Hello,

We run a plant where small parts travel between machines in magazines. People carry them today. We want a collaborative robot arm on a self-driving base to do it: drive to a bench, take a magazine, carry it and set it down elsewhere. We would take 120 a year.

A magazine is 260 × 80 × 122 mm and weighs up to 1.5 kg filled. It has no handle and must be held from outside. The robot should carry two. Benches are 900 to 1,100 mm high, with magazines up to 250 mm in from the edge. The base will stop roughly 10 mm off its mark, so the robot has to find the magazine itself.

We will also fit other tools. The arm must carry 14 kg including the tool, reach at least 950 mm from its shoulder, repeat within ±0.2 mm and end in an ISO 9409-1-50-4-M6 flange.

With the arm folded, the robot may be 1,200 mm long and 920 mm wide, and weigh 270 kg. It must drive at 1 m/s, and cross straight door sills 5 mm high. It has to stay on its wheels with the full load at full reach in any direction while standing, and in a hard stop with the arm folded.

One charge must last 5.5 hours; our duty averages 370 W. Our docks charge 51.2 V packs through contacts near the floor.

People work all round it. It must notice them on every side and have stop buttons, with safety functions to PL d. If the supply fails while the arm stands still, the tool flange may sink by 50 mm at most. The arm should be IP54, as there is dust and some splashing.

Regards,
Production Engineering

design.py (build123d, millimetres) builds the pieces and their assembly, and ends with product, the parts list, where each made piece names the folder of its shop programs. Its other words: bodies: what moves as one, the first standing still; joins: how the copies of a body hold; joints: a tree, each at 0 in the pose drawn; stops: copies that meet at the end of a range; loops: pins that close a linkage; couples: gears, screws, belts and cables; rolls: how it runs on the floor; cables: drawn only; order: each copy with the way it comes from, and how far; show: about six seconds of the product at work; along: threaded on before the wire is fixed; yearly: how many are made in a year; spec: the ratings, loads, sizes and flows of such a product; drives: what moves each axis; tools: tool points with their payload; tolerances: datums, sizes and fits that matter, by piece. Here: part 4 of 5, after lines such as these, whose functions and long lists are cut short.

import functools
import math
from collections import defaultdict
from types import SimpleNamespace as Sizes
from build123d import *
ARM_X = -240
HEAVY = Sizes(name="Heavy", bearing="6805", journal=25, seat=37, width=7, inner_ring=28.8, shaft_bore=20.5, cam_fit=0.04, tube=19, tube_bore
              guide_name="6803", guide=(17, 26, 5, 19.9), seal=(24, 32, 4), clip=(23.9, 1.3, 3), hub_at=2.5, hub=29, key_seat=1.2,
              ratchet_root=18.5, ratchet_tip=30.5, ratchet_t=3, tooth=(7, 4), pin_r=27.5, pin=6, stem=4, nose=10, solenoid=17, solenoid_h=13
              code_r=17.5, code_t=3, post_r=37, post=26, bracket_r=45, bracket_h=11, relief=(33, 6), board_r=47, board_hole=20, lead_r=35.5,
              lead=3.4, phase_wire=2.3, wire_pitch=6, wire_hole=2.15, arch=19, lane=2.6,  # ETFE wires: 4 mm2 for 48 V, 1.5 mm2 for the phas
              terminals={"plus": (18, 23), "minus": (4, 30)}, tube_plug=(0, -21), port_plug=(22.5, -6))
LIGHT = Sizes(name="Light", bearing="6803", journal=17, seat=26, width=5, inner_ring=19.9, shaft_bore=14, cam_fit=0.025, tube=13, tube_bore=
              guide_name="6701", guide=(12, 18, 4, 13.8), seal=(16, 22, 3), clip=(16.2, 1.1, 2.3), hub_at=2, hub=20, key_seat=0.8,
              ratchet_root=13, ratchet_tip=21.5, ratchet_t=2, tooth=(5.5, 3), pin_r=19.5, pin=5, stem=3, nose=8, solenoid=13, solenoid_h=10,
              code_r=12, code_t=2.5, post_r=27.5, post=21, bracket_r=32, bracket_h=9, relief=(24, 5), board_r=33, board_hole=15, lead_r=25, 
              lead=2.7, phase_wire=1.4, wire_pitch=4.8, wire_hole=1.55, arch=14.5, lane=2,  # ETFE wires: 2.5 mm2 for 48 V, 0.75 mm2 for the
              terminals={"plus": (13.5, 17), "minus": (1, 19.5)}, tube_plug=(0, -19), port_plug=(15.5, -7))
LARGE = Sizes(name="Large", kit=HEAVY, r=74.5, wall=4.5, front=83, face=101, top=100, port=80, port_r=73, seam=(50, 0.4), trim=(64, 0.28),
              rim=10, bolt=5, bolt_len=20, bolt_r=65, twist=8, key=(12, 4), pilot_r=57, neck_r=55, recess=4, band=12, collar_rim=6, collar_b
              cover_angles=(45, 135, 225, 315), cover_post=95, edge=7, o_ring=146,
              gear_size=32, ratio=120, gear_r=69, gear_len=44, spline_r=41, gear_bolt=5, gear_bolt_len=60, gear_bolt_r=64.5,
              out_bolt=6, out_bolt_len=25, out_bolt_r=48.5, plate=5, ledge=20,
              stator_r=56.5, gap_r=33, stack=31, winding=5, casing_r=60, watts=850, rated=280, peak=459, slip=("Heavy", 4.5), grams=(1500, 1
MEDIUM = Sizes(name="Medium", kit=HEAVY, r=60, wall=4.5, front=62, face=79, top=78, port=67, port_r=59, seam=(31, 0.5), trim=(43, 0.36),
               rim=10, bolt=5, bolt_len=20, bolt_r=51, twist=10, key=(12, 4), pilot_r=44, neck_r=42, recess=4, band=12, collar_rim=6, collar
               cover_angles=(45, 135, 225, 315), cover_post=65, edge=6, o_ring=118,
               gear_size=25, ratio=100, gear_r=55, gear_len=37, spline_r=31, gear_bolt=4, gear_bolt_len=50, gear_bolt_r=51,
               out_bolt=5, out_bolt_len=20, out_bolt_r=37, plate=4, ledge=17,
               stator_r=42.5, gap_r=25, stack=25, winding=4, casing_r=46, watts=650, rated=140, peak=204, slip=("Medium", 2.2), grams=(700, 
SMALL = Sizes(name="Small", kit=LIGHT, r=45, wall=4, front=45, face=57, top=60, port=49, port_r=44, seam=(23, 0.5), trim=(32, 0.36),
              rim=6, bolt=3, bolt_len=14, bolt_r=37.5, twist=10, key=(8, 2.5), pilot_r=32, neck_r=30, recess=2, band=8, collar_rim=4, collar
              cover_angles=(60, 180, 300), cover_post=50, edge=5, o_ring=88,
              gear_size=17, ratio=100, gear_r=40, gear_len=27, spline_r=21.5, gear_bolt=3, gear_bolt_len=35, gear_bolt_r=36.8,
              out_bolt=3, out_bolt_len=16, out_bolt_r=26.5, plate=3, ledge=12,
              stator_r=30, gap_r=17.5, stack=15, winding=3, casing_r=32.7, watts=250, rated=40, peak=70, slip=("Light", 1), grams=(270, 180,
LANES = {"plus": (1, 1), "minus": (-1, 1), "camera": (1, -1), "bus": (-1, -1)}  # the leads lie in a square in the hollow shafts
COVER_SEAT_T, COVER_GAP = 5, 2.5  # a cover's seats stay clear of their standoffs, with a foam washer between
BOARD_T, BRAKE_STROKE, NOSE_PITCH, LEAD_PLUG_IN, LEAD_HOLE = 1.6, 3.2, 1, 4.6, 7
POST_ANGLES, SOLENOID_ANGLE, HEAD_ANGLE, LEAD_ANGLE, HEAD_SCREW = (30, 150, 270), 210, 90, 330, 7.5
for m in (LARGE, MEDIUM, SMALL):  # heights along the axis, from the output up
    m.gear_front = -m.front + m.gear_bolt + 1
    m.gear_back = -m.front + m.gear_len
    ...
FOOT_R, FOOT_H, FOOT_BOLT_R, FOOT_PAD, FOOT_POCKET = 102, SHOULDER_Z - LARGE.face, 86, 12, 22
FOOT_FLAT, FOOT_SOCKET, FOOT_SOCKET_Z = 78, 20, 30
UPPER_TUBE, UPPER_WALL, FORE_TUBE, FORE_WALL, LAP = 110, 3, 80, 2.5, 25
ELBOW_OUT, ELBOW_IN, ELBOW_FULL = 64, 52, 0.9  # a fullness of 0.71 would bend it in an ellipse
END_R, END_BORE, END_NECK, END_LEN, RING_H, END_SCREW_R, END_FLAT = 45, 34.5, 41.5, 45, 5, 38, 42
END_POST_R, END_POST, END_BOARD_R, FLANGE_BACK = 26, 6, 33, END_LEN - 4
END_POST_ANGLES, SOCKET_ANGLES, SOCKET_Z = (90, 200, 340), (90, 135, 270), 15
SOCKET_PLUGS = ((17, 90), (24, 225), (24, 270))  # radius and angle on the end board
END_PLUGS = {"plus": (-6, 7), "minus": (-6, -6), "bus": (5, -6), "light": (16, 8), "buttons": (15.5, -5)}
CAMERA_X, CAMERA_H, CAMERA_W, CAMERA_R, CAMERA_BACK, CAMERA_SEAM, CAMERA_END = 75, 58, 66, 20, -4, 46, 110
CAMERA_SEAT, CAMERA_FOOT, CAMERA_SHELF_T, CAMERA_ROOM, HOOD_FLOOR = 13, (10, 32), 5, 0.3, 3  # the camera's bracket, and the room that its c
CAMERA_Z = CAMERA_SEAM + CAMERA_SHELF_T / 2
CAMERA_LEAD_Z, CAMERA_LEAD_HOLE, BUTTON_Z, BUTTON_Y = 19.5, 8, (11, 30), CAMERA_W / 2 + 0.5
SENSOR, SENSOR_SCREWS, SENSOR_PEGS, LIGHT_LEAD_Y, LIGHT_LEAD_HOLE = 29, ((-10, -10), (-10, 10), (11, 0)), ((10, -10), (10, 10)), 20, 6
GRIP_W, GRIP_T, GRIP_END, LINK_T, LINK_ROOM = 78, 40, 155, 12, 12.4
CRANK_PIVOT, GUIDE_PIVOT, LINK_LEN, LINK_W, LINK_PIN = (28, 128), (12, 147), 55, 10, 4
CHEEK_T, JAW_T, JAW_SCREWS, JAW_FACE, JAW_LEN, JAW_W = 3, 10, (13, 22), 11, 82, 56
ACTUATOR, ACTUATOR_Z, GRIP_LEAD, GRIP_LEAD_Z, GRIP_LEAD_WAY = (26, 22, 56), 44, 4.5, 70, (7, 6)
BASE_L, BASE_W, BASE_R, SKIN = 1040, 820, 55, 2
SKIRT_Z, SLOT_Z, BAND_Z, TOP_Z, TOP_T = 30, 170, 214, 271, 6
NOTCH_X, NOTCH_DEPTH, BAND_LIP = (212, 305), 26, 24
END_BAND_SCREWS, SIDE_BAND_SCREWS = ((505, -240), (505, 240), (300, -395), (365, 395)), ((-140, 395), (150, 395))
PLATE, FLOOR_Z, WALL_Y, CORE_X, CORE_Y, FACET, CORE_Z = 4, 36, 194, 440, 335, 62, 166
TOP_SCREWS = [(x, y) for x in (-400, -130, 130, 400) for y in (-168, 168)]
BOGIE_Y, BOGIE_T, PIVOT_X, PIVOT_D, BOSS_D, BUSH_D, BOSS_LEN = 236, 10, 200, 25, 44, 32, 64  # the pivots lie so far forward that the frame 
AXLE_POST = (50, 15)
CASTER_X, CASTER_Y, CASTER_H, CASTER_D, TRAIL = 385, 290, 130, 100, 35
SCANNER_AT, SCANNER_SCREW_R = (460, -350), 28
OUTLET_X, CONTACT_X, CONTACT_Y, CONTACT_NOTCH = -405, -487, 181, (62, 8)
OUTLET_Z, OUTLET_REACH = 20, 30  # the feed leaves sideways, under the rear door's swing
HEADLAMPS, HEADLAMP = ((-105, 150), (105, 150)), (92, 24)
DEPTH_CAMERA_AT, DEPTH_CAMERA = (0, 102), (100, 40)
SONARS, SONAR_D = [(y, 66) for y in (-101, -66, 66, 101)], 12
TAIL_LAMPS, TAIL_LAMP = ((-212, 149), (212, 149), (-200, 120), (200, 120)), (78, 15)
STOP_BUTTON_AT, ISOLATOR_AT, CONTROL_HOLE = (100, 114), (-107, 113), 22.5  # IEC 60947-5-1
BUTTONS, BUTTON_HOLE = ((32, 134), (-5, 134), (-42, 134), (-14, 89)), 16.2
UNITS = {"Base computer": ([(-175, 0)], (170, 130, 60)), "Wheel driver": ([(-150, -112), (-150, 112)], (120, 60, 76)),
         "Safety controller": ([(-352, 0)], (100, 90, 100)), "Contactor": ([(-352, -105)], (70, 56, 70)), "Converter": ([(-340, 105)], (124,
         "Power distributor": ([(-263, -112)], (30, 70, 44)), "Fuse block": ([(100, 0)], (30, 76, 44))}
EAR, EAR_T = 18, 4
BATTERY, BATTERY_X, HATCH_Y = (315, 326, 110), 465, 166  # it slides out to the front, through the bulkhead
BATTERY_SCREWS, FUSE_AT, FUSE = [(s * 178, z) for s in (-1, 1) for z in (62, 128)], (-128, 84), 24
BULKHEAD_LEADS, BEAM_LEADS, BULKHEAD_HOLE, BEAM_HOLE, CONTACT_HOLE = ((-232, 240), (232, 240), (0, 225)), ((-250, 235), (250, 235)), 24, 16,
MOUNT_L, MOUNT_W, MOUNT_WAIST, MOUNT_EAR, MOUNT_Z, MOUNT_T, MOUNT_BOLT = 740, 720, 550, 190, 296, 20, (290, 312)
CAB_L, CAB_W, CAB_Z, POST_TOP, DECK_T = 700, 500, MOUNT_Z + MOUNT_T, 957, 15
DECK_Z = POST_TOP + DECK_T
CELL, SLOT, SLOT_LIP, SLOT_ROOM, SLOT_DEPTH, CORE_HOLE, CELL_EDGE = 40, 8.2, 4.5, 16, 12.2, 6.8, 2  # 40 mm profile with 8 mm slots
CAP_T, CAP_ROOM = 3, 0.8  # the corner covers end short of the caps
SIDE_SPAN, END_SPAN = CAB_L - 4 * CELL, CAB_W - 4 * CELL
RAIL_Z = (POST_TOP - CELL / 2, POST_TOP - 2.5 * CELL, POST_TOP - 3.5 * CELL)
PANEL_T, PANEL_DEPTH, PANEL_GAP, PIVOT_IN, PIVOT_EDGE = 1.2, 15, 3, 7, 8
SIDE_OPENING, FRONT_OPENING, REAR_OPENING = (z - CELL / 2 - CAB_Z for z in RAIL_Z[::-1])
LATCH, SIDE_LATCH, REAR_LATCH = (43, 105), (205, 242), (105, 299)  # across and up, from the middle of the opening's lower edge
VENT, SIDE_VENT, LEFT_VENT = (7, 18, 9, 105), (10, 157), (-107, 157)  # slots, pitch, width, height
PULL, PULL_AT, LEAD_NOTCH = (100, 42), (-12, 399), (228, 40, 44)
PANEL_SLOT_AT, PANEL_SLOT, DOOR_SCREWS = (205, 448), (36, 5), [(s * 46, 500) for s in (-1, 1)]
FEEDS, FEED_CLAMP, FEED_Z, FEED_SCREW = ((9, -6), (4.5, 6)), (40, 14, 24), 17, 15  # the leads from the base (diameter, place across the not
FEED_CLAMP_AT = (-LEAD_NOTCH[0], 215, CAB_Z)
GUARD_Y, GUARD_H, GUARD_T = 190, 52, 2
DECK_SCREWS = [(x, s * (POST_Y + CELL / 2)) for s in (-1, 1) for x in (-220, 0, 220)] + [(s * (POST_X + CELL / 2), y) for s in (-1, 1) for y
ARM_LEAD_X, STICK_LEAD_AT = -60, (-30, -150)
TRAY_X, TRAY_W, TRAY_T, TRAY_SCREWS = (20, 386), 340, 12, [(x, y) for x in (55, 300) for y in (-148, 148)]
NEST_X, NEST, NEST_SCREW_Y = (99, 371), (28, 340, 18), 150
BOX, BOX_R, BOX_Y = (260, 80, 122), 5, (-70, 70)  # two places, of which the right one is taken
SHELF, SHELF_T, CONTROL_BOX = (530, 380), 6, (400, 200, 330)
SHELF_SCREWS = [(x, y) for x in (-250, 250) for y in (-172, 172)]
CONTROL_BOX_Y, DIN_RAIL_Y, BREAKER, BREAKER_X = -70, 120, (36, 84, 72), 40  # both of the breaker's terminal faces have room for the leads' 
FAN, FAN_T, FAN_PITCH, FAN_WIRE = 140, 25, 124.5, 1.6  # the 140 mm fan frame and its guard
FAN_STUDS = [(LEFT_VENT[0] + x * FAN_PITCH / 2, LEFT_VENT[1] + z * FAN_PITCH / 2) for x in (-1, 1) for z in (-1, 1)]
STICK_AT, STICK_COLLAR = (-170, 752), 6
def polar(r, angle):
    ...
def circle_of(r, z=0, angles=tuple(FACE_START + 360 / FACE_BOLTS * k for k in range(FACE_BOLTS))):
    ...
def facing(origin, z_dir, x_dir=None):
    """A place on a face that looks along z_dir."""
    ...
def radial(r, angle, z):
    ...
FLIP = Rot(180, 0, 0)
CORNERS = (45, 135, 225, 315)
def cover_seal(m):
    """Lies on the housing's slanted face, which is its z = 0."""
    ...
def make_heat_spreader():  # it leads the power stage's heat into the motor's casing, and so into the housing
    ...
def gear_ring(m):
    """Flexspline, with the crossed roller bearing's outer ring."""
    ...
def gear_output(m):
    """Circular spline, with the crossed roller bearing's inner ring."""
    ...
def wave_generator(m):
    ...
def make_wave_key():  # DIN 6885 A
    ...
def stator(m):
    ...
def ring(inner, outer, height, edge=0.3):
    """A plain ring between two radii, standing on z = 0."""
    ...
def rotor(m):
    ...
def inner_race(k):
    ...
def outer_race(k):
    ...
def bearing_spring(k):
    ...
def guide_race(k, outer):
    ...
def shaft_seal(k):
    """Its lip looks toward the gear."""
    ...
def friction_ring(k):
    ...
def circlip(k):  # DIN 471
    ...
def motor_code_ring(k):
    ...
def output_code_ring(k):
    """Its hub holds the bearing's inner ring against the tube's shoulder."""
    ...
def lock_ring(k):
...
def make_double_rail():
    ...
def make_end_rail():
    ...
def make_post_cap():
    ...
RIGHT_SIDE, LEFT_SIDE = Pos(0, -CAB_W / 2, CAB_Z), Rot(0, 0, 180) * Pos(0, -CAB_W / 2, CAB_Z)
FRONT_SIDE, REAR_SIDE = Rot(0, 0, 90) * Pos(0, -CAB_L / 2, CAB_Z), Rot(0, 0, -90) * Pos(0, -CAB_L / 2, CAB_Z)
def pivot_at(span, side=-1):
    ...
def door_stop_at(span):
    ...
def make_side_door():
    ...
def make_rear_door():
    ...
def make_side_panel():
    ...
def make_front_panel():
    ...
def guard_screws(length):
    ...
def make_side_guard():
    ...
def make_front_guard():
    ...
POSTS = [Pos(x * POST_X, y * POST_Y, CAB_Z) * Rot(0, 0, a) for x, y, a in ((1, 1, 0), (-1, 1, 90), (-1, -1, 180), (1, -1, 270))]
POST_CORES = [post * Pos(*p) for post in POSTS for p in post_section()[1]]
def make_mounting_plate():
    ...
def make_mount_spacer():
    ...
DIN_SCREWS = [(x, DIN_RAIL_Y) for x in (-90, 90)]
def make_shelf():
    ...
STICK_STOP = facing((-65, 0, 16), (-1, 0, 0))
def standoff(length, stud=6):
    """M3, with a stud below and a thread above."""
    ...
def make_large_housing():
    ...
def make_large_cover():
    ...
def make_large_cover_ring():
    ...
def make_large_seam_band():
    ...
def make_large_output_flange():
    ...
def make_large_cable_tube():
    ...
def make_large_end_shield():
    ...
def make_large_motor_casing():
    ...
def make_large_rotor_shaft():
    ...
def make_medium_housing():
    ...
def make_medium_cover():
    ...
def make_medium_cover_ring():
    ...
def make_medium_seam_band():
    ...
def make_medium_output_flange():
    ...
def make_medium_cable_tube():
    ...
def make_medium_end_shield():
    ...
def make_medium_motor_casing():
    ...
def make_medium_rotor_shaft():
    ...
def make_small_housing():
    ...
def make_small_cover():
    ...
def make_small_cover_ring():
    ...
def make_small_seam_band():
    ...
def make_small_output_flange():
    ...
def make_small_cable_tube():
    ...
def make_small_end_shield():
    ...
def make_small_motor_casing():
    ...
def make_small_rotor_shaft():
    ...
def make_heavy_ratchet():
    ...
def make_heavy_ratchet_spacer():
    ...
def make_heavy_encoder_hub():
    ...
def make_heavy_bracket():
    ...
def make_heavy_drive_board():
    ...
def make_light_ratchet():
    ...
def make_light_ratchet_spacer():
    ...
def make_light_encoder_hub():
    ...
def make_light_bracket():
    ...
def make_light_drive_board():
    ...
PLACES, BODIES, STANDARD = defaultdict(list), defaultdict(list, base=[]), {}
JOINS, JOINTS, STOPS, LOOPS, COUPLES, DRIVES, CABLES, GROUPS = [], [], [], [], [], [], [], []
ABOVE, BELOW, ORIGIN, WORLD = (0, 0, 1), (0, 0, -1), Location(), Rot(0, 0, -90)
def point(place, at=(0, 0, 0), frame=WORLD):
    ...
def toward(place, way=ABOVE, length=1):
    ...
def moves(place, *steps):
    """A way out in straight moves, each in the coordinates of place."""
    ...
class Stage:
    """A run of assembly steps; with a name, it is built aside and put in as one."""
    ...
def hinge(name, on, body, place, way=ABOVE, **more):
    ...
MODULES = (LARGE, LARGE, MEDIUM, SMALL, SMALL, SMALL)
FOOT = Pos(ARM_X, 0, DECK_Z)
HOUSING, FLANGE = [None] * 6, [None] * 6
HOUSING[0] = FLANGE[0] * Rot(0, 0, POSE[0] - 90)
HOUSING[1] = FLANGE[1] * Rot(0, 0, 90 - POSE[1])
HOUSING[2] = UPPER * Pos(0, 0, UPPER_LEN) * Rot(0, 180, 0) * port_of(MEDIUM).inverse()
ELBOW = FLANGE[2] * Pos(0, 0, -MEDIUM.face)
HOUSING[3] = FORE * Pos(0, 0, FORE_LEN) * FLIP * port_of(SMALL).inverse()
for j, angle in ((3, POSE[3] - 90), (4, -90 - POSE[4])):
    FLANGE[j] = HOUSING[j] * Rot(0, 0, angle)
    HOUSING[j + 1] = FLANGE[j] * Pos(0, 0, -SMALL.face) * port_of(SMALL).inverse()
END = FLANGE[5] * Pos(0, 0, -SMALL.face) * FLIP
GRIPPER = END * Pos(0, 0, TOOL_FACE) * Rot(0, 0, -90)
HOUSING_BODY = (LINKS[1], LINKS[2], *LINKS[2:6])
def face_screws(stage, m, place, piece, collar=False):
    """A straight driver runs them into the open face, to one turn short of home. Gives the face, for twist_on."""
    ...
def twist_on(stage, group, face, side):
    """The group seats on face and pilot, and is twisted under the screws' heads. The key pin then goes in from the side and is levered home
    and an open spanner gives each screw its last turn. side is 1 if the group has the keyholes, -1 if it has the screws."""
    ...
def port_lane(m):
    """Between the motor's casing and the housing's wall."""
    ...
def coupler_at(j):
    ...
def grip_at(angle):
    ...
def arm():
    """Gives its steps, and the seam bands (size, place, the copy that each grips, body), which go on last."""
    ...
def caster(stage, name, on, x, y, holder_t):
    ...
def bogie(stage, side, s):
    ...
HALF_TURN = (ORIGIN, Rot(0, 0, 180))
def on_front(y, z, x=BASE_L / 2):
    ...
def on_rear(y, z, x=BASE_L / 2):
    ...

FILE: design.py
def base():
    frame = Stage("frame")  # MIG fillet welds
    floor = frame.put("Floor", ORIGIN)
    walls = frame.put("Frame wall", list(HALF_TURN), join=(floor, "weld"))
    ends = frame.put("Bulkhead", list(HALF_TURN), (1, 0, 0), join=(floor, "weld"))
    JOINS.extend([end, wall, "weld"] for end in ends for wall in walls)
    for wall, s in zip(walls, (1, -1)):
        post = frame.put("Axle post", Pos(PIVOT_X, s * (WALL_Y - PLATE - AXLE_POST[1] / 2), 0), (0, -s, 0), join=(wall, "weld"), travel=60)
        frame.put("Stub axle", facing((PIVOT_X, s * SHAFT_START, AXLE_Z), (0, s, 0)), join=(post, "weld"), travel=60)  # both are set in line in a jig
        JOINS.append([post, floor, "weld"])
        bracket = frame.put("Caster bracket", Pos(-CASTER_X, s * CASTER_Y, CASTER_H) * Rot(0, 0, 90 - 90 * s), (0, 1, 0), join=(wall, "weld"))
        JOINS.append([bracket, ends[1], "weld"])
    for turn in HALF_TURN:
        side = Stage(f"side beam {len(PLACES['Side beam']) + 1}")
        beam = side.put("Side beam", turn)
        side.put("Weld nut", [turn * Pos(s * MOUNT_BOLT[0], MOUNT_BOLT[1], TOP_Z - PLATE) * FLIP for s in (-1, 1)], join=(beam, "weld"))
        frame.add(side, toward(turn, (0, 1, 0)))
        JOINS.extend([beam, end, "weld"] for end in ends)
    shelf = frame.put("Slot floor", ORIGIN, join=(ends[0], "weld"))
    JOINS.extend([shelf, other, "weld"] for other in (ends[1], "Side beam-1", "Side beam-2"))

    stage = Stage("mobile base")
    stage.add(frame)
    for side, s in (("left", 1), ("right", -1)):
        bogie(stage, side, s)
        caster(stage, f"rear {side} caster", "base", -CASTER_X, s * CASTER_Y, PLATE)
    for name, (places, size) in UNITS.items():
        stage.put(name, [Pos(*p, FLOOR_TOP) for p in places])
        stage.screws("Cap screw", 4, 8, [Pos(*at, FLOOR_TOP + EAR_T) for p in places for at in ears_of(*p, size)])
    for turn, end, beam in zip(HALF_TURN, ends, ("Side beam-1", "Side beam-2")):
        stage.put("Bulkhead grommet", [turn * on_front(*p, CORE_X) for p in BULKHEAD_LEADS], join=(end, "press"), travel=12)
        stage.put("Beam grommet", [turn * facing((x, CORE_Y, z), (0, 1, 0)) for x, z in BEAM_LEADS], join=(beam, "press"), travel=12)
        stage.put("Hatch edge trim", turn * Pos(CORE_X - PLATE / 2, 0, CORE_Z) * Rot(0, 0, 90), BELOW, join=(end, "clamp"), travel=12)
    stage.put("Floor grommet", [Pos(CONTACT_X, s * CONTACT_Y, FLOOR_TOP) for s in (-1, 1)], join=(floor, "press"), travel=12)
    stage.put("Battery", ORIGIN, (1, 0, 0))
    stage.screws("Cap screw", 4, 8, [on_front(*p, CORE_X + EAR_T) for p in BATTERY_SCREWS])
    stage.put("Main fuse", on_front(*FUSE_AT, BATTERY_X))
    stage.put("Charging contact", [Pos(CONTACT_X, s * CONTACT_Y, FLOOR_Z) for s in (-1, 1)], BELOW)
    stage.screws("Cap screw", 5, 12, [Pos(*p, FLOOR_TOP) for p in CONTACT_SCREWS])
    z = (SLOT_Z + BAND_Z) / 2
    stage.put("Front light bar", on_front(0, z, CORE_X), join=(ends[0], "glue"))
    for turn, end, beam in zip(HALF_TURN, ends, ("Side beam-1", "Side beam-2")):
        stage.put("Corner light bar", [turn * facing((CORE_X - FACET / 2, s * (WING_Y - FACET / 2), z), (1, s, 0), (-s, 1, 0)) for s in (-1, 1)], join=(end, "glue"), travel=8)
        stage.put("Side light bar", turn * facing((-280, CORE_Y, z), (0, 1, 0)), join=(beam, "glue"))

    front = Stage("front cover")
    skirt = front.put("Front skirt", ORIGIN)
    front.put("Headlamp", [on_front(*p) for p in HEADLAMPS], BELOW, join=(skirt, "glue"))
    front.put("Depth camera", on_front(*DEPTH_CAMERA_AT), BELOW, join=(skirt, "glue"))
    front.put("Ultrasonic sensor", [on_front(*p) for p in SONARS], join=(skirt, "glue"))
    rear = Stage("rear cover")
    skirt = rear.put("Rear skirt", HALF_TURN[1])
    rear.put("Tail lamp", [on_rear(*p) for p in TAIL_LAMPS], BELOW, join=(skirt, "glue"))
    rear.put("Stop button collar", on_rear(*STOP_BUTTON_AT))
    rear.put("Stop button", on_rear(*STOP_BUTTON_AT, BASE_L / 2 + 2))
    rear.put("Isolator plate", on_rear(*ISOLATOR_AT))
    rear.put("Isolator", on_rear(*ISOLATOR_AT, BASE_L / 2 + 8))
    rear.put("Ring nut M22", [on_rear(*p, SKIRT_X) * FLIP for p in (STOP_BUTTON_AT, ISOLATOR_AT)])
    for name, p in zip(("Reset button", "Mode switch", "Power button", "Service socket"), BUTTONS):
        rear.put(name, on_rear(*p))
    rear.put("Ring nut M16", [on_rear(*p, SKIRT_X) * FLIP for p in BUTTONS])
    stage.add(front, toward(ORIGIN, (1, 0, 0)))
    stage.add(rear, toward(ORIGIN, (-1, 0, 0)), travel=750)
    stage.screws("Button screw", 4, 6, skirt_screws())

    lid = Stage("base top")
    lid.put("Top plate", ORIGIN)
    lid.put("End band", list(HALF_TURN), BELOW)
    for turn, band in zip(HALF_TURN, lid.put("Side band", list(HALF_TURN), BELOW)):
        lid.put("Aerial grommet", turn * facing((AERIAL_AT[0], BASE_W / 2 - NOTCH_DEPTH, AERIAL_LEAD_Z), (0, 1, 0)), join=(band, "press"))
    lid.screws("Button screw", 5, 8, [Pos(*p, TOP_Z - SKIN) * FLIP for p in both_ends(END_BAND_SCREWS + SIDE_BAND_SCREWS)])
    lid.put("Safety scanner", [turn * Pos(*SCANNER_AT, TOP_Z) for turn in HALF_TURN], BELOW)
    lid.screws("Countersunk screw", 5, 16, [Pos(*p, TOP_Z + TOP_T) for p in both_ends(scanner_screws())])
    lid.put("Aerial", [Pos(*p, TOP_Z) for p in both_ends([AERIAL_AT])], BELOW)
    lid.put("Base outlet", Pos(OUTLET_X, 0, TOP_Z + TOP_T))
    stage.add(lid, ABOVE)
    stage.screws("Countersunk screw", 4, 10, [Pos(*p, TOP_Z + TOP_T) for p in TOP_SCREWS])
    return stage


def flange_screws(side, span, height, sides, below):
    """Places in a panel's or door's upper and lower flange, each with its way out through the cabinet."""
    return [([side * Pos(*pivot_at(span, s)) * place for s in sides], moves(side, (0, 0, up * 14), (0, 75, 0), (0, 0, 700)))
            for place, up in ((Pos(0, 0, below), 1), (Pos(0, 0, height - below) * FLIP, -1))]


def door(stage, name, side, span, height, latch_at, swing, screws=()):
    """It is lowered between the posts before the rails go in."""
    group, face = Stage(name + " leaf", name), side * facing((latch_at[0], 0, latch_at[1]), (0, -1, 0), (1, 0, 0))
    leaf = group.put(name.capitalize(), side)
    latch = group.unit([("Door latch", name, face), ("Door latch cam", name + " latch", face)], ABOVE)
    JOINS.append([latch[0], leaf, "clamp"])
    group.put("Door latch tongue", face, BELOW, name + " latch")
    group.screws("Button screw", 4, 8, [face * Pos(0, 0, -19.1) * FLIP], name + " latch")
    for x, z in screws:
        seat = side * facing((x, 0, z), (0, -1, 0))
        group.screws("Button screw", 4, 8, seat)
        group.put("Lock nut M4", seat * Pos(0, 0, -PANEL_T) * FLIP, travel=10)
    pivot = side * Pos(*pivot_at(span))
    stage.put("Pivot washer", pivot, travel=700)
    stage.screws("Cap screw", 5, 10, [side * Pos(*door_stop_at(span))])
    stage.add(group, ABOVE, travel=700)
    hinge(name + " latch", name, name + " latch", face, holds_by=latch)
    hinge(name, "base", name, pivot * Pos(0, 0, height / 2), BELOW, range=[0, swing], after={name + " latch": 90}, holds_by="hand")


def cabinet():
    stage = Stage("cabinet")
    stage.put("Mounting plate", ORIGIN)
    stage.put("Post", POSTS)
    stage.screws("Cap screw", 8, 40, [p * Pos(0, 0, -MOUNT_T) * FLIP for p in POST_CORES])
    stage.put("Shelf", Pos(0, 0, CAB_Z))
    stage.screws("Cap screw", 5, 12, [Pos(*p, CAB_Z + SHELF_T) for p in SHELF_SCREWS])
    shelf = Pos(0, 0, CAB_Z + SHELF_T)
    stage.put("Control box", shelf * Pos(0, CONTROL_BOX_Y), travel=700)
    stage.screws("Cap screw", 4, 10, [shelf * Pos(*p, EAR_T) for p in ears_of(0, CONTROL_BOX_Y, CONTROL_BOX)])
    din = Stage("rail of units")
    track = din.put("DIN rail", shelf * Pos(0, DIN_RAIL_Y))
    din.put("Network switch", shelf * Pos(-40, DIN_RAIL_Y), (-1, 0, 0), join=(track, "clamp"))
    din.put("Breaker", shelf * Pos(BREAKER_X, DIN_RAIL_Y), (1, 0, 0), join=(track, "clamp"))
    stage.add(din, ABOVE, travel=700)
    stage.screws("Button screw", 5, 6, [shelf * Pos(*p, 1) for p in DIN_SCREWS])
    stage.put("Feed clamp", Pos(*FEED_CLAMP_AT), travel=700)
    stage.screws("Cap screw", 4, 30, [Pos(*FEED_CLAMP_AT) * Pos(s * FEED_SCREW, 0, FEED_CLAMP[2]) for s in (-1, 1)])
    door(stage, "side door", RIGHT_SIDE, SIDE_SPAN, SIDE_OPENING, SIDE_LATCH, 104)
    door(stage, "rear door", REAR_SIDE, END_SPAN, REAR_OPENING, REAR_LATCH, 121, DOOR_SCREWS)

    def rails(piece, side, span, z, cells, nuts):
        at, group = side * Pos(0, CELL / 2, z - CAB_Z), Stage(f"{piece} {len(PLACES[piece]) + 1}")
        group.put(piece, at)
        for x in sorted(nuts, key=abs):
            group.put("Slot nut", at * Pos(x, 0, cells * CELL / 2), (1 if x > 0 else -1, 0, 0))
        group.screws("Button screw", 8, 20, [at * facing((s * (span / 2 + SLOT_LIP), *p), (s, 0, 0)) for s in (-1, 1) for p in rail_section(cells)[1]])
        stage.add(group, ABOVE)

    for side, span, piece, z, cells, guard_piece in ((RIGHT_SIDE, SIDE_SPAN, "Double rail", sum(RAIL_Z[1:]) / 2, 2, "Side guard"), (LEFT_SIDE, SIDE_SPAN, "Double rail", sum(RAIL_Z[1:]) / 2, 2, "Side guard"),
                                                     (FRONT_SIDE, END_SPAN, "End rail", RAIL_Z[1], 1, "Front guard")):
        rails(piece, side, span, z, cells, guard_screws(span))
        seat = side * Pos(0, CELL / 2, RAIL_Z[1] + CELL / 2 - CAB_Z)
        stage.put(guard_piece, seat)
        stage.screws("Button screw", 8, 12, [seat * Pos(x, 0, GUARD_T) for x in guard_screws(span)])
    for side in (RIGHT_SIDE, LEFT_SIDE):
        rails("Side rail", side, SIDE_SPAN, RAIL_Z[0], 1, [x for x, y in DECK_SCREWS[:3]])
    for side in (FRONT_SIDE, REAR_SIDE):
        rails("End rail", side, END_SPAN, RAIL_Z[0], 1, [y for x, y in DECK_SCREWS[-2:]])

    left = Stage("left panel")
    sheet = left.put("Side panel", LEFT_SIDE)
    left.put("Panel pull", LEFT_SIDE * facing((PULL_AT[0], 0, PULL_AT[1]), (0, -1, 0)), join=(sheet, "glue"))
    left.put("Notch edge trim", LEFT_SIDE * Pos(LEAD_NOTCH[0], PANEL_T / 2, 10) * FLIP, BELOW, join=(sheet, "clamp"), travel=12)
    studs = [LEFT_SIDE * facing((x, 0, z), (0, 1, 0)) for x, z in FAN_STUDS]
    left.put("Fan stud", studs, BELOW, join=(sheet, "press"))
    left.put("Fan", LEFT_SIDE * facing((LEFT_VENT[0], PANEL_T, LEFT_VENT[1]), (0, 1, 0)))
    left.put("Fan guard", LEFT_SIDE * facing((LEFT_VENT[0], PANEL_T + FAN_T, LEFT_VENT[1]), (0, 1, 0)))
    left.put("Lock nut M4", [p * Pos(0, 0, PANEL_T + FAN_T + FAN_WIRE) for p in studs], travel=10)
    stage.add(left, toward(LEFT_SIDE, (0, -1, 0)))
    stage.put("Front panel", FRONT_SIDE, (0, -1, 0))
    for side, span, height in ((LEFT_SIDE, SIDE_SPAN, SIDE_OPENING), (FRONT_SIDE, END_SPAN, FRONT_OPENING)):
        for places, way in flange_screws(side, span, height, (-1, 1), PANEL_T):
            stage.screws("Cap screw", 4, 8, places, path=way)
    for side, span, height in ((RIGHT_SIDE, SIDE_SPAN, SIDE_OPENING), (REAR_SIDE, END_SPAN, REAR_OPENING)):
        for places, way in flange_screws(side, span, height, (-1,), 5):
            stage.put("Pivot screw", places, path=way)
    stage.put("Corner cover", POSTS, travel=700)
    stage.put("Post cap", [place * Pos(0, 0, POST_TOP - CAB_Z) for place in POSTS])
    stage.screws("Button screw", 8, 12, [p * Pos(0, 0, POST_TOP - CAB_Z + CAP_T) for p in POST_CORES])
    deck = stage.put("Deck", ORIGIN)
    stage.screws("Countersunk screw", 8, 25, [Pos(*p, DECK_Z) for p in DECK_SCREWS])
    stage.put("Deck gland", [Pos(*p, DECK_Z) for p in ((ARM_LEAD_X, 0), STICK_LEAD_AT)])
    stage.dowels(6, 16, [FOOT * p for p in circle_of(FOOT_BOLT_R, -8, (90, 270))], join=(deck, "press"))
    return stage


STICK = facing((STICK_AT[0], -CAB_W / 2, STICK_AT[1]), (0, -1, 0))


def whole():
    stage = Stage()
    stage.add(base())
    bolts = [(x * MOUNT_BOLT[0], y * MOUNT_BOLT[1]) for x in (-1, 1) for y in (-1, 1)]
    stage.put("Mount spacer", [Pos(*p, TOP_Z + TOP_T) for p in bolts])
    stage.add(cabinet(), ABOVE)
    stage.screws("Cap screw", 10, 60, [Pos(*p, CAB_Z) for p in bolts])
    tray = Pos(0, 0, DECK_Z + TRAY_T)
    plate = stage.put("Tray", Pos(0, 0, DECK_Z), travel=100)
    stage.screws("Countersunk screw", 6, 25, [tray * Pos(*p) for p in TRAY_SCREWS])
    stage.put("Nest bar", [tray * Pos(x, 0) * turn for x, turn in zip(NEST_X, HALF_TURN[::-1])], travel=100)
    stage.screws("Cap screw", 5, 20, [tray * Pos(x, s * NEST_SCREW_Y, NEST[2] - 6) for x in NEST_X for s in (-1, 1)])
    stand = Stage("foot")
    foot = stand.put("Foot", FOOT)
    face = face_screws(stand, LARGE, FOOT * Pos(0, 0, FOOT_H), foot)
    stand.put("Arm connector", FOOT * radial(FOOT_FLAT, 0, FOOT_SOCKET_Z))
    stage.add(stand, ABOVE)
    stage.screws("Cap screw", 10, 25, [FOOT * p for p in circle_of(FOOT_BOLT_R, FOOT_PAD, CORNERS)])
    links, bands = arm()
    twist_on(stage, links, face, 1)
    for m, place, piece, body in bands:  # each waits on its housing or tube until the face screws are tight
        stage.put(f"{m.name} seam band", place, None, body, (piece, "press"), in_place="opened")
    stage.put("Magazine", tray * Pos(sum(NEST_X) / 2, BOX_Y[0]), join=(plate, "rests"), travel=40)
    stick = Stage("hand control", "hand control")
    case = stick.unit([("Hand control", "hand control", STICK), ("Hand control collar", "hand control", STICK * STICK_STOP),
                       ("Hand control stop button", "hand control", STICK * STICK_STOP * Pos(0, 0, STICK_COLLAR))], ABOVE)
    magnet = stick.put("Magnet", STICK, BELOW, join=(case[0], "glue"))
    stage.add(stick, toward(STICK))
    JOINTS.append({"name": "hand control", "type": "slide", "on": "side door", "moves": "hand control", "at": point(STICK), "axis": toward(STICK), "range": [0, 250],
                   "loose": True, "holds_by": [magnet, "Side door-1"]})
    return stage


def arm_at(*angles):
    return {**{f"J{j + 1}": angles[j] for j in range(6)}, "grip": grip_at(angles[6])}


AT_MAGAZINE, ON_MAGAZINE = (-67.4, 30, -3, -29, 0, -35.6), math.degrees(math.asin((BOX[1] / 2 + JAW_FACE - GUIDE_PIVOT[0]) / LINK_LEN))
STEPS = whole().steps


# ---------------------------------------------------------------- cables
def on(body, place, *corners):
    return [(body, Vector(point(place, corner))) for corner in corners]


def cable(d, finish, corners, bend=0):
    """Runs straight from corner to corner, and rounds each one with 3.4 diameters' radius, or with bend where there is room. The finish TWIN makes it two wires, d wide together."""
    spots = [spot for body, spot in corners]
    legs = [b - a for a, b in zip(spots, spots[1:])]
    turns = [0, *(math.radians(a.get_angle(b)) for a, b in zip(legs, legs[1:])), 0]
    room = [leg.length / (math.tan(a / 2) + math.tan(b / 2) + 1e-9) for leg, a, b in zip(legs, turns, turns[1:])]
    through = [(*corners[0], legs[0].normalized())]
    for n, (body, spot) in enumerate(corners[1:-1], 1):
        way, r, steps = legs[n - 1].normalized(), min(max(bend, 3.4 * d), room[n - 1], room[n]), math.ceil(turns[n] / 0.8 - 0.01)
        side = (legs[n] - way * legs[n].dot(way)).normalized() if steps else way * 0
        for angle in (turns[n] * k / max(steps, 1) for k in range(steps + 1)):
            here = spot + way * r * (math.sin(angle) - math.tan(turns[n] / 2)) + side * r * (1 - math.cos(angle))
            if (here - through[-1][1]).length > 1:
                through.append((body, here, way * math.cos(angle) + side * math.sin(angle)))
    through = [t for t in through if (t[1] - spots[-1]).length > 1] + [(*corners[-1], legs[-1].normalized())]
    for colour, size, aside in ((RED, d / 2, d / 4), (SHEATH, d / 2, -d / 4)) if finish is TWIN else ((finish, d, 0),):
        side, points = Plane((0, 0, 0), z_dir=legs[0]).x_dir, []
        for body, spot, way in through:
            side = (side - way * side.dot(way)).normalized()
            points.append([body, [round(v, 2) for v in spot + side * aside], [round(v, 4) for v in way]])
        CABLES.append({"d": size, "finish": colour, "through": points})


def wire(d, finish, *corners, **more):
    cable(d, finish, on("base", ORIGIN, *corners), **more)


RED, GREEN, GREY, ORANGE, YELLOW, SHEATH = (f"{colour} rubber" for colour in ("red", "green", "grey", "orange", "yellow", "black"))
TWIN = (RED, SHEATH)
PORT_LANE = {"plus": 4.4, "minus": 0.8, "camera": -2.6, "bus": -5.6}  # side by side in the ports and links


def lane(j, line):
    return [v * MODULES[j].kit.lane for v in LANES[line]]


def over_board(j, line, side):
    """From a line's plug or terminal up to the arch over the drive board; side is -1 toward the hollow shaft and 1 toward the port.
    Both lugs of a 48 V wire lie on one screw, so the current for the next joints passes no board. The camera's lead starts in its coupler."""
    m, k = MODULES[j], MODULES[j].kit
    top = m.board_z + BOARD_T
    if line == "camera":
        return [tuple((HOUSING[j].inverse() * coupler_at(j)).position)]
    x, y = (k.terminals[line][0] + side * k.lead / 2, k.terminals[line][1]) if line in k.terminals else k.port_plug if side > 0 else k.tube_plug
    return [(x, y, top), (x, y, top + k.arch)]


def to_tube(j, line):
    """From joint j's board, through its grommet and down its hollow shaft."""
    m, start = MODULES[j], over_board(j, line, -1)
    return on(HOUSING_BODY[j], HOUSING[j], *start, (*lane(j, line), start[-1][2]), (*lane(j, line), m.tube_top - 8))


def to_port(j, line):
    """From joint j's board, down beside the motor and out of the port."""
    m, start, y = MODULES[j], over_board(j, line, 1), PORT_LANE[line]
    x = port_lane(m)
    return on(HOUSING_BODY[j], HOUSING[j], *start, (x, start[-1][1] if line == "camera" else y, start[-1][2]), (x, y, 0), (m.port + 6, y, 0))


def arm_runs(line):
    """From the foot to J1's board, from board to board, and from J6's board into the end module. Each lead twists freely between a grommet and the next link."""
    y = PORT_LANE[line]
    leave = lambda j: on(HOUSING_BODY[j], HOUSING[j], (*lane(j, line), -MODULES[j].face))
    tube = lambda j: to_tube(j, line) + leave(j)
    foot = on("base", FOOT, (FOOT_FLAT - 8, y, FOOT_SOCKET_Z), (0, y, FOOT_SOCKET_Z))
    elbow = on("forearm", ELBOW, (0, y, -ELBOW_IN / 2), (ELBOW_OUT / 2, y, -ELBOW_IN), (ELBOW_OUT + LAP, y, -ELBOW_IN))
    joined = lambda near, far: near[:-1] + far[::-1]
    return [foot + tube(0)[::-1], joined(to_port(0, line), tube(1)), to_port(1, line) + to_port(2, line)[::-1],
            tube(2) + elbow + to_port(3, line)[::-1], *(joined(to_port(j + 1, line), tube(j))[::-1] for j in (3, 4)), tube(5)]

def arm_cables():
    board = FLANGE_BACK - END_POST - BOARD_T
    for line, finish in (("plus", RED), ("minus", SHEATH), ("bus", GREEN), ("camera", GREY)):
        runs = arm_runs(line)
        runs[-1] += on("hand", END, *([(0, 0, CAMERA_LEAD_Z - 1.5), (CAMERA_X, 0, CAMERA_LEAD_Z - 1.5), (CAMERA_X, 0, CAMERA_Z)] if line == "camera" else
                                      [(*END_PLUGS[line], 22), (*END_PLUGS[line], board)]))
        for n, run in enumerate(runs):
            cable(lead_size(MODULES[min(n, 5)].kit, line), finish, run)
    for j, m in enumerate(MODULES):
        k, top = m.kit, m.board_z + BOARD_T
        here = lambda *corners: on(HOUSING_BODY[j], HOUSING[j], *corners)
        for n in (-1, 0, 1):  # the three phases leave the casing together, and spread to their holes in the board
            bunched, spread = polar(0.6 * k.phase_wire, 120 * n), (0, n * k.wire_pitch)
            corners = (*bunched, m.stack_z + m.stack + m.winding), (*bunched, m.bracket_top + 1), (*spread, m.board_z - 2.5), (*spread, m.board_z)
            cable(k.phase_wire, ORANGE, on(HOUSING_BODY[j], HOUSING[j] * Rot(0, 0, LEAD_ANGLE) * Pos(k.lead_r, 0), *corners))
        for d, finish, angle, r, z in ((1.8, TWIN, SOLENOID_ANGLE, k.pin_r + k.solenoid / 2, m.bracket_top + 6), (1.4, YELLOW, HEAD_ANGLE, k.code_r + 10.5, m.bracket_top + 4)):
            cable(d, finish, here(*((*polar(reach, angle), height) for reach, height in ((r, z), (k.board_r + 5, z), (k.board_r + 5, top + 9), (k.board_r - LEAD_PLUG_IN, top + 9), (k.board_r - LEAD_PLUG_IN, top)))))
    for angle, plug in zip(SOCKET_ANGLES, SOCKET_PLUGS):
        inward = [(*polar(END_R - 18, angle), SOCKET_Z)] * (angle != plug[1])
        cable(2.5, GREY, on("hand", END, (*polar(END_R - 9, angle), SOCKET_Z), *inward, (*polar(*plug), SOCKET_Z), (*polar(*plug), board)))
    z, wall, fork = CAMERA_LEAD_Z + 1.6, BUTTON_Y - 11, (CAMERA_X - 14, -1.6, CAMERA_LEAD_Z + 1.6)
    start = lambda line, y: [(*END_PLUGS[line], board), (*END_PLUGS[line], z), (END_BORE - 2, y, z), (CAMERA_X - 17, y, z)]
    cable(1.6, TWIN, on("hand", END, *start("light", 1.6), (CAMERA_X - 8, 14, z + 6), (CAMERA_X, LIGHT_LEAD_Y, CAMERA_SEAM - 8), (CAMERA_X, LIGHT_LEAD_Y, CAMERA_END)))
    for n, (s, height) in enumerate((s, height) for s in (-1, 1) for height in BUTTON_Z):  # each button has its own wire, and the four share a return
        cable(1.4, TWIN, on("hand", END, *start("buttons", -1.6)[:-1], fork, (CAMERA_X - 4, s * (wall - 12), height), (CAMERA_X - 2, s * wall, height)))
    cable(GRIP_LEAD, SHEATH, on("hand", END, (0, END_R + 4, SOCKET_Z), (0, END_R + 25, SOCKET_Z), (0, END_R + 30, SOCKET_Z + 40))
          + on("hand", GRIPPER, (-GRIP_W / 2 - 85, 0, GRIP_LEAD_Z - 15), (-GRIP_W / 2 - 58, 0, GRIP_LEAD_Z + 18), (-GRIP_W / 2 - 25, 0, GRIP_LEAD_Z), (-ACTUATOR[0] / 2, 0, GRIP_LEAD_Z)), 40)


def terminal(name, dx=0, dy=0, n=0):
    """A place on top of a unit in the base."""
    places, size = UNITS[name]
    return places[n][0] + dx, places[n][1] + dy, FLOOR_TOP + size[2]


def down_to(end, z):
    return (*end[:2], z), end


def jumper(d, finish, start, end, z, *between):
    wire(d, finish, *down_to(start, z)[::-1], *((*p, z) for p in between), *down_to(end, z))


HATCH_Z = (FLOOR_TOP + BATTERY[2] + CORE_Z) / 2 - 0.5  # the leads pass between the battery and the hatch's upper edge


def base_cables():
    x, (y, z), share = -BASE_L / 2, ISOLATOR_AT, functools.partial(terminal, "Power distributor")
    fuse = (BATTERY_X + FUSE - 5, FUSE_AT[0], FUSE_AT[1] + FUSE / 2)
    wire(8, RED, *down_to(fuse, HATCH_Z)[::-1], (400, FUSE_AT[0], HATCH_Z), (250, y - 20, 235), (-416, y - 10, 235), (-416, y - 10, z), (-450, y - 5, z), (x + 47, y - 5, z))
    wire(8, RED, (x + 47, y + 5, z), (-412, y + 5, z), (-412, y + 5, 210), *down_to(share(-6, 12), 210))
    wire(8, SHEATH, (BATTERY_X, -70, 92), (BATTERY_X + 28, -70, 92), (BATTERY_X + 28, -70, HATCH_Z), (400, -70, HATCH_Z), (250, -84, 222), *down_to(share(6, 26), 222))
    jumper(10, TWIN, share(0, -24), terminal("Contactor", -20, -16), 160)
    jumper(5, TWIN, share(-8, 28), terminal("Converter", 30, -5), 182)
    jumper(6, TWIN, terminal("Converter", 50, -25), terminal("Fuse block", 8, 28), 205, (-200, 28))
    jumper(5, GREY, terminal("Fuse block", -8, 14), terminal("Base computer", 70, 28), 172)
    jumper(4, GREY, terminal("Fuse block", -8, -14), terminal("Safety controller", 20, -8), 186)
    jumper(3, YELLOW, terminal("Safety controller", 30, -35), terminal("Contactor", 25, 20), 158)
    jumper(4, GREEN, terminal("Safety controller", 40, 0), terminal("Base computer", -70, 0), 165)
    for n, (s, side) in enumerate(((-1, "right"), (1, "left"))):
        jumper(8, TWIN, terminal("Contactor", 24, 12 * n - 4), terminal("Wheel driver", -48, 0, n), 180 + 14 * n)
        jumper(4, GREEN, terminal("Base computer", 20, 30 * s), terminal("Wheel driver", 0, 0, n), 145)
        jumper(3, YELLOW, terminal("Safety controller", 40, 15 * s), terminal("Wheel driver", -25, -15 * s, n), 155)
        for d, finish, dy in ((7, ORANGE, 12), (5, GREEN, -12)):  # phases and brake; encoder
            cable(d, finish, on("base", ORIGIN, *down_to(terminal("Wheel driver", 42, dy, n), 178)[::-1]) + on(f"{side} bogie", ORIGIN, *down_to((0, 100 * s + dy, AXLE_Z + 30), 178)))
        lane = s * (WALL_Y - 24)
        wire(6, RED if s < 0 else SHEATH, (CONTACT_X, s * CONTACT_Y, FLOOR_Z), (CONTACT_X, s * CONTACT_Y, 68), (-468, s * 148, 84), (-420, s * 148, 84), (-385, lane, 200), (280, lane, 200),
             (400, s * 150, HATCH_Z), (BATTERY_X + 22, s * 150, HATCH_Z), (BATTERY_X + 22, s * 150, 108), (BATTERY_X, s * 150, 108))

    # Stop button, panel and lamps at the rear
    wire(4, YELLOW, (x + 48, *STOP_BUTTON_AT), (-380, *STOP_BUTTON_AT), (-380, 45, STOP_BUTTON_AT[1]))
    for n, (y, z) in enumerate(BUTTONS):
        side = 1 if n < 2 else -1
        way = [(x + 30, y, z), (-470, y, z), (-452, side * 40, 130 - 12 * (n % 2) - 20 * (n == 3))]
        wire(3, GREY if n == 3 else TWIN, *way, *([(-402, side * 40, way[-1][2])] if n < 2 else [(-420, -56, way[-1][2]), (-300, -56, 90 + 6 * n), (-260, -40, 72 + 6 * n)]))
    for (y, z), (y2, z2) in zip(TAIL_LAMPS[:2], TAIL_LAMPS[2:]):
        s = 1 if y > 0 else -1
        wire(2.5, TWIN, (x + 11, y, z), (x + 28, y, z), (x + 28, y2, z2), (x + 11, y2, z2))
        wire(2.5, TWIN, (x + 11, y - 20 * s, z), (-480, y - 20 * s, z), (-455, 135 * s, 138), (-425, 135 * s, 138), (-395, 130 * s, 152),
             (-340, 70 * s, 192), *down_to(terminal("Fuse block", -8, 32 * s), 192))

    # Lamps and sensors at the front
    x = BASE_L / 2

    def from_front(d, finish, start, lane, end):
        rise = BATTERY_X + 12
        wire(d, finish, start, (rise + 12 * (start[2] > 140), *start[1:]), (rise - 6 * (start[2] > 140), lane, HATCH_Z), (400, lane, HATCH_Z), (200, end[1], HATCH_Z + 8), *down_to(end, HATCH_Z + 8))

    from_front(4, GREY, (x - 27, *DEPTH_CAMERA_AT), 0, terminal("Base computer", 70, 10))
    for s, lamp_at, sonars in ((-1, HEADLAMPS[0], SONARS[:2]), (1, HEADLAMPS[1], SONARS[:1:-1])):
        from_front(2.5, TWIN, (x - 11, *lamp_at), 105 * s, terminal("Base computer", 55, 52 * s))
        from_front(2.5, GREEN, (x - 22, sonars[0][0] + 2 * s, sonars[0][1]), 90 * s, terminal("Base computer", 70, 45 * s))
        wire(2, GREEN, (x - 22, *sonars[1]), (x - 36, *sonars[1]), (x - 36, sonars[0][0] - 2 * s, sonars[0][1]), (x - 22, sonars[0][0] - 2 * s, sonars[0][1]))

    # Light bars, scanners and aerials: the rear half is the front half turned round
    top = (SLOT_Z + BAND_Z) / 2 + 16
    wire(2.5, TWIN, (CORE_X + 3, 0, top), (CORE_X + 12, 0, top + 8), (CORE_X + 10, 0, 228), (CORE_X - 18, 0, 226), (CORE_X - 22, 0, 252), (100, 0, 252), *down_to(terminal("Base computer", 70, -10), 230))
    for t, turn in zip((1, -1), HALF_TURN):
        def inward(d, finish, corners, s, z, end):
            """On through the bulkhead's hole and the wall's window."""
            corners = [*corners, (CORE_X + 18, s * 232, z), (CORE_X - 40, s * 232, z), (330, s * 225, z - 14), (320, s * (WALL_Y - 24), z - 14)]
            cable(d, finish, on("base", turn, *corners) + on("base", ORIGIN, (end[0] + 70 * t, t * s * (WALL_Y - 32), z - 14), *down_to(end, z - 14)))

        inward(5, YELLOW, [(SCANNER_AT[0], SCANNER_AT[1] + 42, 236), (SCANNER_AT[0], -280, 236)], -1, 236, terminal("Safety controller", -20, -20 * t))
        for s in (-1, 1):
            x, y = CORE_X - FACET / 2 + 2, s * (WING_Y - FACET / 2 + 2)
            inward(2.5, TWIN, [(x, y, top), (x + 2, y + 2 * s, 222), (CORE_X + 4, s * 272, 245)], s, 245, terminal("Base computer", 10 - 30 * (t < 0), t * s * 55))
        for d, finish, corners, x, z, end in ((2.5, TWIN, [(-250, CORE_Y + 2.5, top), (-250, CORE_Y + 14, 222), (-250, CORE_Y + 12, 236)], -250, 235, terminal("Base computer", -40, 55 * t)),
                                              (2.8, GREY, [(AERIAL_AT[0], AERIAL_AT[1] - 6, AERIAL_LEAD_Z), (AERIAL_AT[0], CORE_Y + 35, AERIAL_LEAD_Z), (250, CORE_Y + 16, 235)], 250, 235, terminal("Base computer", 40, 55 * t))):
            s = 1 if x > 0 else -1
            cable(d, finish, on("base", turn, *corners, (x, CORE_Y - 30, z), (s * 150, WALL_Y + 30, 215), (s * 150, WALL_Y - 40, 215)) + on("base", ORIGIN, *down_to(end, 215)))


def cabinet_cables():
    shelf = CAB_Z + SHELF_T
    box_top, box_back = shelf + CONTROL_BOX[2], CONTROL_BOX_Y + CONTROL_BOX[1] / 2
    clamps, switch, notch = shelf + 30, shelf + 94.5, -LEAD_NOTCH[0]
    line, load = (DIN_RAIL_Y + s * BREAKER[1] / 2 for s in (1, -1))
    fork, rise = (BREAKER_X, line + 26, clamps + 70), (load + box_back) / 2
    ends = ((-2.5, terminal("Power distributor", 4, -4), fork), (4.6, terminal("Safety controller", -5), (-40, DIN_RAIL_Y + 25, switch)))
    for (d, dn), (dx, start, end) in zip(FEEDS, ends):
        x, top, high = OUTLET_X + dx, TOP_Z + TOP_T, CAB_Z + FEED_Z
        wire(d, SHEATH, start, (*start[:2], 200), (x, 0, 222), (x, 0, top - 8))
        wire(d, SHEATH, (x, OUTLET_REACH, top + OUTLET_Z), (x, 68, top + OUTLET_Z), (x, 130, 283), (x, 200, 283), (x + 8, 282 - dn, high - 3), (notch + dn, 288 - dn, high), (notch + dn, 170, high),
             (notch + dn + 15, 170, 410), (-150, 200, 465), *down_to(end, 465))
    for s, finish in ((1, RED), (-1, SHEATH)):  # plus and minus each pass one pole of the breaker
        x = BREAKER_X + s * BREAKER[0] / 4
        wire(4.5, finish, (BREAKER_X + s * 2.25, *fork[1:]), (x, fork[1], clamps + 35), (x, fork[1], clamps), (x, line, clamps))
        wire(4.5, finish, (x, load, clamps), (x, rise, clamps), (x, rise, clamps + 90), (x, box_back, clamps + 90))
    for dx, d, finish in ((-50, 4.5, GREEN), (-30, 3, GREY)):
        wire(d, finish, (dx, DIN_RAIL_Y - 20, switch), (dx, DIN_RAIL_Y - 20, switch + 30), (dx, box_back, switch + 30))
    fan = (-LEFT_VENT[0], CAB_W / 2 - 15, CAB_Z + LEFT_VENT[1] + FAN / 2)
    wire(2.5, TWIN, fan, (*fan[:2], fan[2] + 25), (fan[0], box_back, fan[2] + 25))
    z = DECK_Z + FOOT_SOCKET_Z
    wire(9.5, SHEATH, (ARM_X + FOOT_FLAT + 48, 0, z), (ARM_LEAD_X + 1.2, 0, z), (ARM_LEAD_X + 1.2, 0, box_top))
    y = -CAB_W / 2
    cable(6, SHEATH, on("hand control", STICK, (-65, 20, 7), (-105, 20, 8)) + on("base", ORIGIN, (-345, y - 18, 765), (-385, y - 18, 850), (-362, y - 18, 915), (-190, y - 18, 945), (-110, y - 10, 972),
                                                                                 (-70, y + 30, 1000), (*STICK_LEAD_AT, 1006), (*STICK_LEAD_AT, DECK_Z + 8), (*STICK_LEAD_AT, box_top)), 70)


arm_cables()
base_cables()
cabinet_cables()

def copies(name, piece):
    return [place * piece for place in PLACES[name]]


if __name__ == "__main__":
    assembly = Compound(children=[
        *copies("Large housing", make_large_housing()),  # Large housing
        *copies("Large cover", make_large_cover()),  # Large cover
        *copies("Large cover ring", make_large_cover_ring()),  # Large cover ring
        *copies("Large seam band", make_large_seam_band()),  # Large seam band
        *copies("Large output flange", make_large_output_flange()),  # Large output flange
        *copies("Large cable tube", make_large_cable_tube()),  # Large cable tube
        *copies("Large end shield", make_large_end_shield()),  # Large end shield
        *copies("Large motor casing", make_large_motor_casing()),  # Large motor casing
        *copies("Large rotor shaft", make_large_rotor_shaft()),  # Large rotor shaft
        *copies("Large flexspline", gear_ring(LARGE)),  # Large flexspline
        *copies("Large circular spline", gear_output(LARGE)),  # Large circular spline
        *copies("Large wave generator", wave_generator(LARGE)),  # Large wave generator
        *copies("Large motor stator", stator(LARGE)),  # Large motor stator
        *copies("Large motor rotor", rotor(LARGE)),  # Large motor rotor
        *copies("Large cover O-ring", cover_seal(LARGE)),  # Large cover O-ring
        *copies("Medium housing", make_medium_housing()),  # Medium housing
        *copies("Medium cover", make_medium_cover()),  # Medium cover
        *copies("Medium cover ring", make_medium_cover_ring()),  # Medium cover ring
        *copies("Medium seam band", make_medium_seam_band()),  # Medium seam band
        *copies("Medium output flange", make_medium_output_flange()),  # Medium output flange
        *copies("Medium cable tube", make_medium_cable_tube()),  # Medium cable tube
        *copies("Medium end shield", make_medium_end_shield()),  # Medium end shield
        *copies("Medium motor casing", make_medium_motor_casing()),  # Medium motor casing
        *copies("Medium rotor shaft", make_medium_rotor_shaft()),  # Medium rotor shaft
        *copies("Medium flexspline", gear_ring(MEDIUM)),  # Medium flexspline
        *copies("Medium circular spline", gear_output(MEDIUM)),  # Medium circular spline
        *copies("Medium wave generator", wave_generator(MEDIUM)),  # Medium wave generator
        *copies("Medium motor stator", stator(MEDIUM)),  # Medium motor stator
        *copies("Medium motor rotor", rotor(MEDIUM)),  # Medium motor rotor
        *copies("Medium cover O-ring", cover_seal(MEDIUM)),  # Medium cover O-ring
        *copies("Small housing", make_small_housing()),  # Small housing
        *copies("Small cover", make_small_cover()),  # Small cover
        *copies("Small cover ring", make_small_cover_ring()),  # Small cover ring
        *copies("Small seam band", make_small_seam_band()),  # Small seam band
        *copies("Small output flange", make_small_output_flange()),  # Small output flange
        *copies("Small cable tube", make_small_cable_tube()),  # Small cable tube
        *copies("Small end shield", make_small_end_shield()),  # Small end shield
        *copies("Small motor casing", make_small_motor_casing()),  # Small motor casing
        *copies("Small rotor shaft", make_small_rotor_shaft()),  # Small rotor shaft
        *copies("Small flexspline", gear_ring(SMALL)),  # Small flexspline
        *copies("Small circular spline", gear_output(SMALL)),  # Small circular spline
        *copies("Small wave generator", wave_generator(SMALL)),  # Small wave generator
        *copies("Small motor stator", stator(SMALL)),  # Small motor stator
        *copies("Small motor rotor", rotor(SMALL)),  # Small motor rotor
        *copies("Small cover O-ring", cover_seal(SMALL)),  # Small cover O-ring
        *copies("Heavy ratchet", make_heavy_ratchet()),  # Heavy ratchet
        *copies("Heavy ratchet spacer", make_heavy_ratchet_spacer()),  # Heavy ratchet spacer
        *copies("Heavy encoder hub", make_heavy_encoder_hub()),  # Heavy encoder hub
        *copies("Heavy bracket", make_heavy_bracket()),  # Heavy bracket
        *copies("Heavy drive board", make_heavy_drive_board()),  # Heavy drive board
        *copies("Bearing 6805 inner ring", inner_race(HEAVY)),  # Bearing 6805 inner ring
        *copies("Bearing 6805 outer ring", outer_race(HEAVY)),  # Bearing 6805 outer ring
        *copies("Heavy bearing spring", bearing_spring(HEAVY)),  # Heavy bearing spring
        *copies("Heavy friction ring", friction_ring(HEAVY)),  # Heavy friction ring
        *copies("Medium friction ring", friction_ring(HEAVY)),  # Medium friction ring
        *copies("Heavy brake solenoid", solenoid(HEAVY)),  # Heavy brake solenoid
        *copies("Heavy brake pin", brake_pin(HEAVY)),  # Heavy brake pin
        *copies("Heavy motor encoder ring", motor_code_ring(HEAVY)),  # Heavy motor encoder ring
        *copies("Heavy output encoder ring", output_code_ring(HEAVY)),  # Heavy output encoder ring
        *copies("Heavy lock ring", lock_ring(HEAVY)),  # Heavy lock ring
        *copies("Heavy encoder head", encoder_head(HEAVY)),  # Heavy encoder head
        *copies("Tube bearing 6803 inner ring", guide_race(HEAVY, False)),  # Tube bearing 6803 inner ring
        *copies("Tube bearing 6803 outer ring", guide_race(HEAVY, True)),  # Tube bearing 6803 outer ring
        *copies("Heavy shaft seal", shaft_seal(HEAVY)),  # Heavy shaft seal
        *copies("Circlip 25", circlip(HEAVY)),  # Circlip 25
        *copies("Heavy lead sleeve", lead_sleeve(HEAVY)),  # Heavy lead sleeve
        *copies("Heavy lead bush", lead_bush(HEAVY)),  # Heavy lead bush
        *copies("Light ratchet", make_light_ratchet()),  # Light ratchet
        *copies("Light ratchet spacer", make_light_ratchet_spacer()),  # Light ratchet spacer
        *copies("Light encoder hub", make_light_encoder_hub()),  # Light encoder hub
        *copies("Light bracket", make_light_bracket()),  # Light bracket
        *copies("Light drive board", make_light_drive_board()),  # Light drive board
        *copies("Bearing 6803 inner ring", inner_race(LIGHT)),  # Bearing 6803 inner ring
        *copies("Bearing 6803 outer ring", outer_race(LIGHT)),  # Bearing 6803 outer ring
        *copies("Light bearing spring", bearing_spring(LIGHT)),  # Light bearing spring
        *copies("Light friction ring", friction_ring(LIGHT)),  # Light friction ring
        *copies("Light brake solenoid", solenoid(LIGHT)),  # Light brake solenoid
        *copies("Light brake pin", brake_pin(LIGHT)),  # Light brake pin
        *copies("Light motor encoder ring", motor_code_ring(LIGHT)),  # Light motor encoder ring
        *copies("Light output encoder ring", output_code_ring(LIGHT)),  # Light output encoder ring
        *copies("Light lock ring", lock_ring(LIGHT)),  # Light lock ring
        *copies("Light encoder head", encoder_head(LIGHT)),  # Light encoder head
        *copies("Tube bearing 6701 inner ring", guide_race(LIGHT, False)),  # Tube bearing 6701 inner ring
        *copies("Tube bearing 6701 outer ring", guide_race(LIGHT, True)),  # Tube bearing 6701 outer ring
        *copies("Light shaft seal", shaft_seal(LIGHT)),  # Light shaft seal
        *copies("Circlip 17", circlip(LIGHT)),  # Circlip 17
        *copies("Light lead sleeve", lead_sleeve(LIGHT)),  # Light lead sleeve
        *copies("Light lead bush", lead_bush(LIGHT)),  # Light lead bush
        *copies("Standoff M3x6", standoff(6, 4.5)),  # Standoff M3x6
        *copies("Standoff M3x21", standoff(21)),  # Standoff M3x21
        *copies("Standoff M3x26", standoff(26)),  # Standoff M3x26
        *copies("Heat spreader", make_heat_spreader()),  # Heat spreader
        *copies("Thermal pad", make_thermal_pad()),  # Thermal pad
        *copies("Wave generator key", make_wave_key()),  # Wave generator key
        *copies("Cover foam washer", ring(1.5, 4, COVER_GAP, 0.1)),  # Cover foam washer
        *copies("Cover standoff M3x50", standoff(50)),  # Cover standoff M3x50
        *copies("Cover standoff M3x65", standoff(65)),  # Cover standoff M3x65
        *copies("Cover standoff M3x95", standoff(95)),  # Cover standoff M3x95
        *copies("Foot", make_foot()),  # Foot
        *copies("Shoulder collar", make_shoulder_collar()),  # Shoulder collar
        *copies("Elbow collar", make_elbow_collar()),  # Elbow collar
        *copies("Root collar", make_root_collar()),  # Root collar
        *copies("Root seam band", make_root_seam_band()),  # Root seam band
        *copies("Forearm collar", make_forearm_collar()),  # Forearm collar
        *copies("Upper arm tube", make_upper_arm_tube()),  # Upper arm tube
        *copies("Forearm tube", make_forearm_tube()),  # Forearm tube
        *copies("Elbow piece", make_elbow()),  # Elbow piece
        *copies("End body", make_end_body()),  # End body
        *copies("Status ring", make_status_ring()),  # Status ring
        *copies("Tool flange", make_tool_flange()),  # Tool flange
        *copies("End board", make_end_board()),  # End board
        *copies("Camera bracket", make_camera_bracket()),  # Camera bracket
        *copies("Camera grommet", grommet(6.5, CAMERA_LEAD_HOLE, 18)),  # Camera grommet
        *copies("Camera light grommet", grommet(4, LIGHT_LEAD_HOLE, CAMERA_SHELF_T)),  # Camera light grommet
        *copies("Camera housing", make_camera_housing()),  # Camera housing
        *copies("Camera hood", make_camera_hood()),  # Camera hood
        *copies("Gripper coupling", make_coupling()),  # Gripper coupling
        *copies("Gripper body", make_gripper_body()),  # Gripper body
        *copies("Gripper lid", make_gripper_lid()),  # Gripper lid
        *copies("Finger crank", make_crank()),  # Finger crank
        *copies("Finger guide link", make_guide_link()),  # Finger guide link
        *copies("Finger cheek", make_cheek()),  # Finger cheek
        *copies("Crosshead", make_crosshead()),  # Crosshead
        *copies("Jaw", make_jaw()),  # Jaw
        *copies("Jaw pad", make_jaw_pad()),  # Jaw pad
        *copies("Floor", make_floor()),  # Floor
        *copies("Frame wall", make_frame_wall()),  # Frame wall
        *copies("Bulkhead", make_bulkhead()),  # Bulkhead
        *copies("Side beam", make_side_beam()),  # Side beam
        *copies("Caster bracket", make_caster_bracket()),  # Caster bracket
        *copies("Stop bar", make_stop_bar()),  # Stop bar
        *copies("Pivot boss", make_pivot_boss()),  # Pivot boss
        *copies("Caster pad", make_caster_pad()),  # Caster pad
        *copies("Stub axle", make_stub_axle()),  # Stub axle
        *copies("Axle post", make_axle_post()),  # Axle post
        *copies("Bogie plate", make_bogie_plate()),  # Bogie plate
        *copies("Slot floor", make_slot_floor()),  # Slot floor
        *copies("Wheel hub", make_wheel_hub()),  # Wheel hub
        *copies("Front skirt", make_front_skirt()),  # Front skirt
        *copies("Rear skirt", make_rear_skirt()),  # Rear skirt
        *copies("End band", make_end_band()),  # End band
        *copies("Side band", make_side_band()),  # Side band
        *copies("Top plate", make_top_plate()),  # Top plate
        *copies("Mount spacer", make_mount_spacer()),  # Mount spacer
        *copies("Mounting plate", make_mounting_plate()),  # Mounting plate
        *copies("Shelf", make_shelf()),  # Shelf
        *copies("Post", make_post()),  # Post
        *copies("Corner cover", make_corner_cover()),  # Corner cover
        *copies("Side rail", make_side_rail()),  # Side rail
        *copies("Double rail", make_double_rail()),  # Double rail
        *copies("End rail", make_end_rail()),  # End rail
        *copies("Post cap", make_post_cap()),  # Post cap
        *copies("Side door", make_side_door()),  # Side door
        *copies("Rear door", make_rear_door()),  # Rear door
        *copies("Side panel", make_side_panel()),  # Side panel
        *copies("Front panel", make_front_panel()),  # Front panel
        *copies("Side guard", make_side_guard()),  # Side guard
        *copies("Front guard", make_front_guard()),  # Front guard
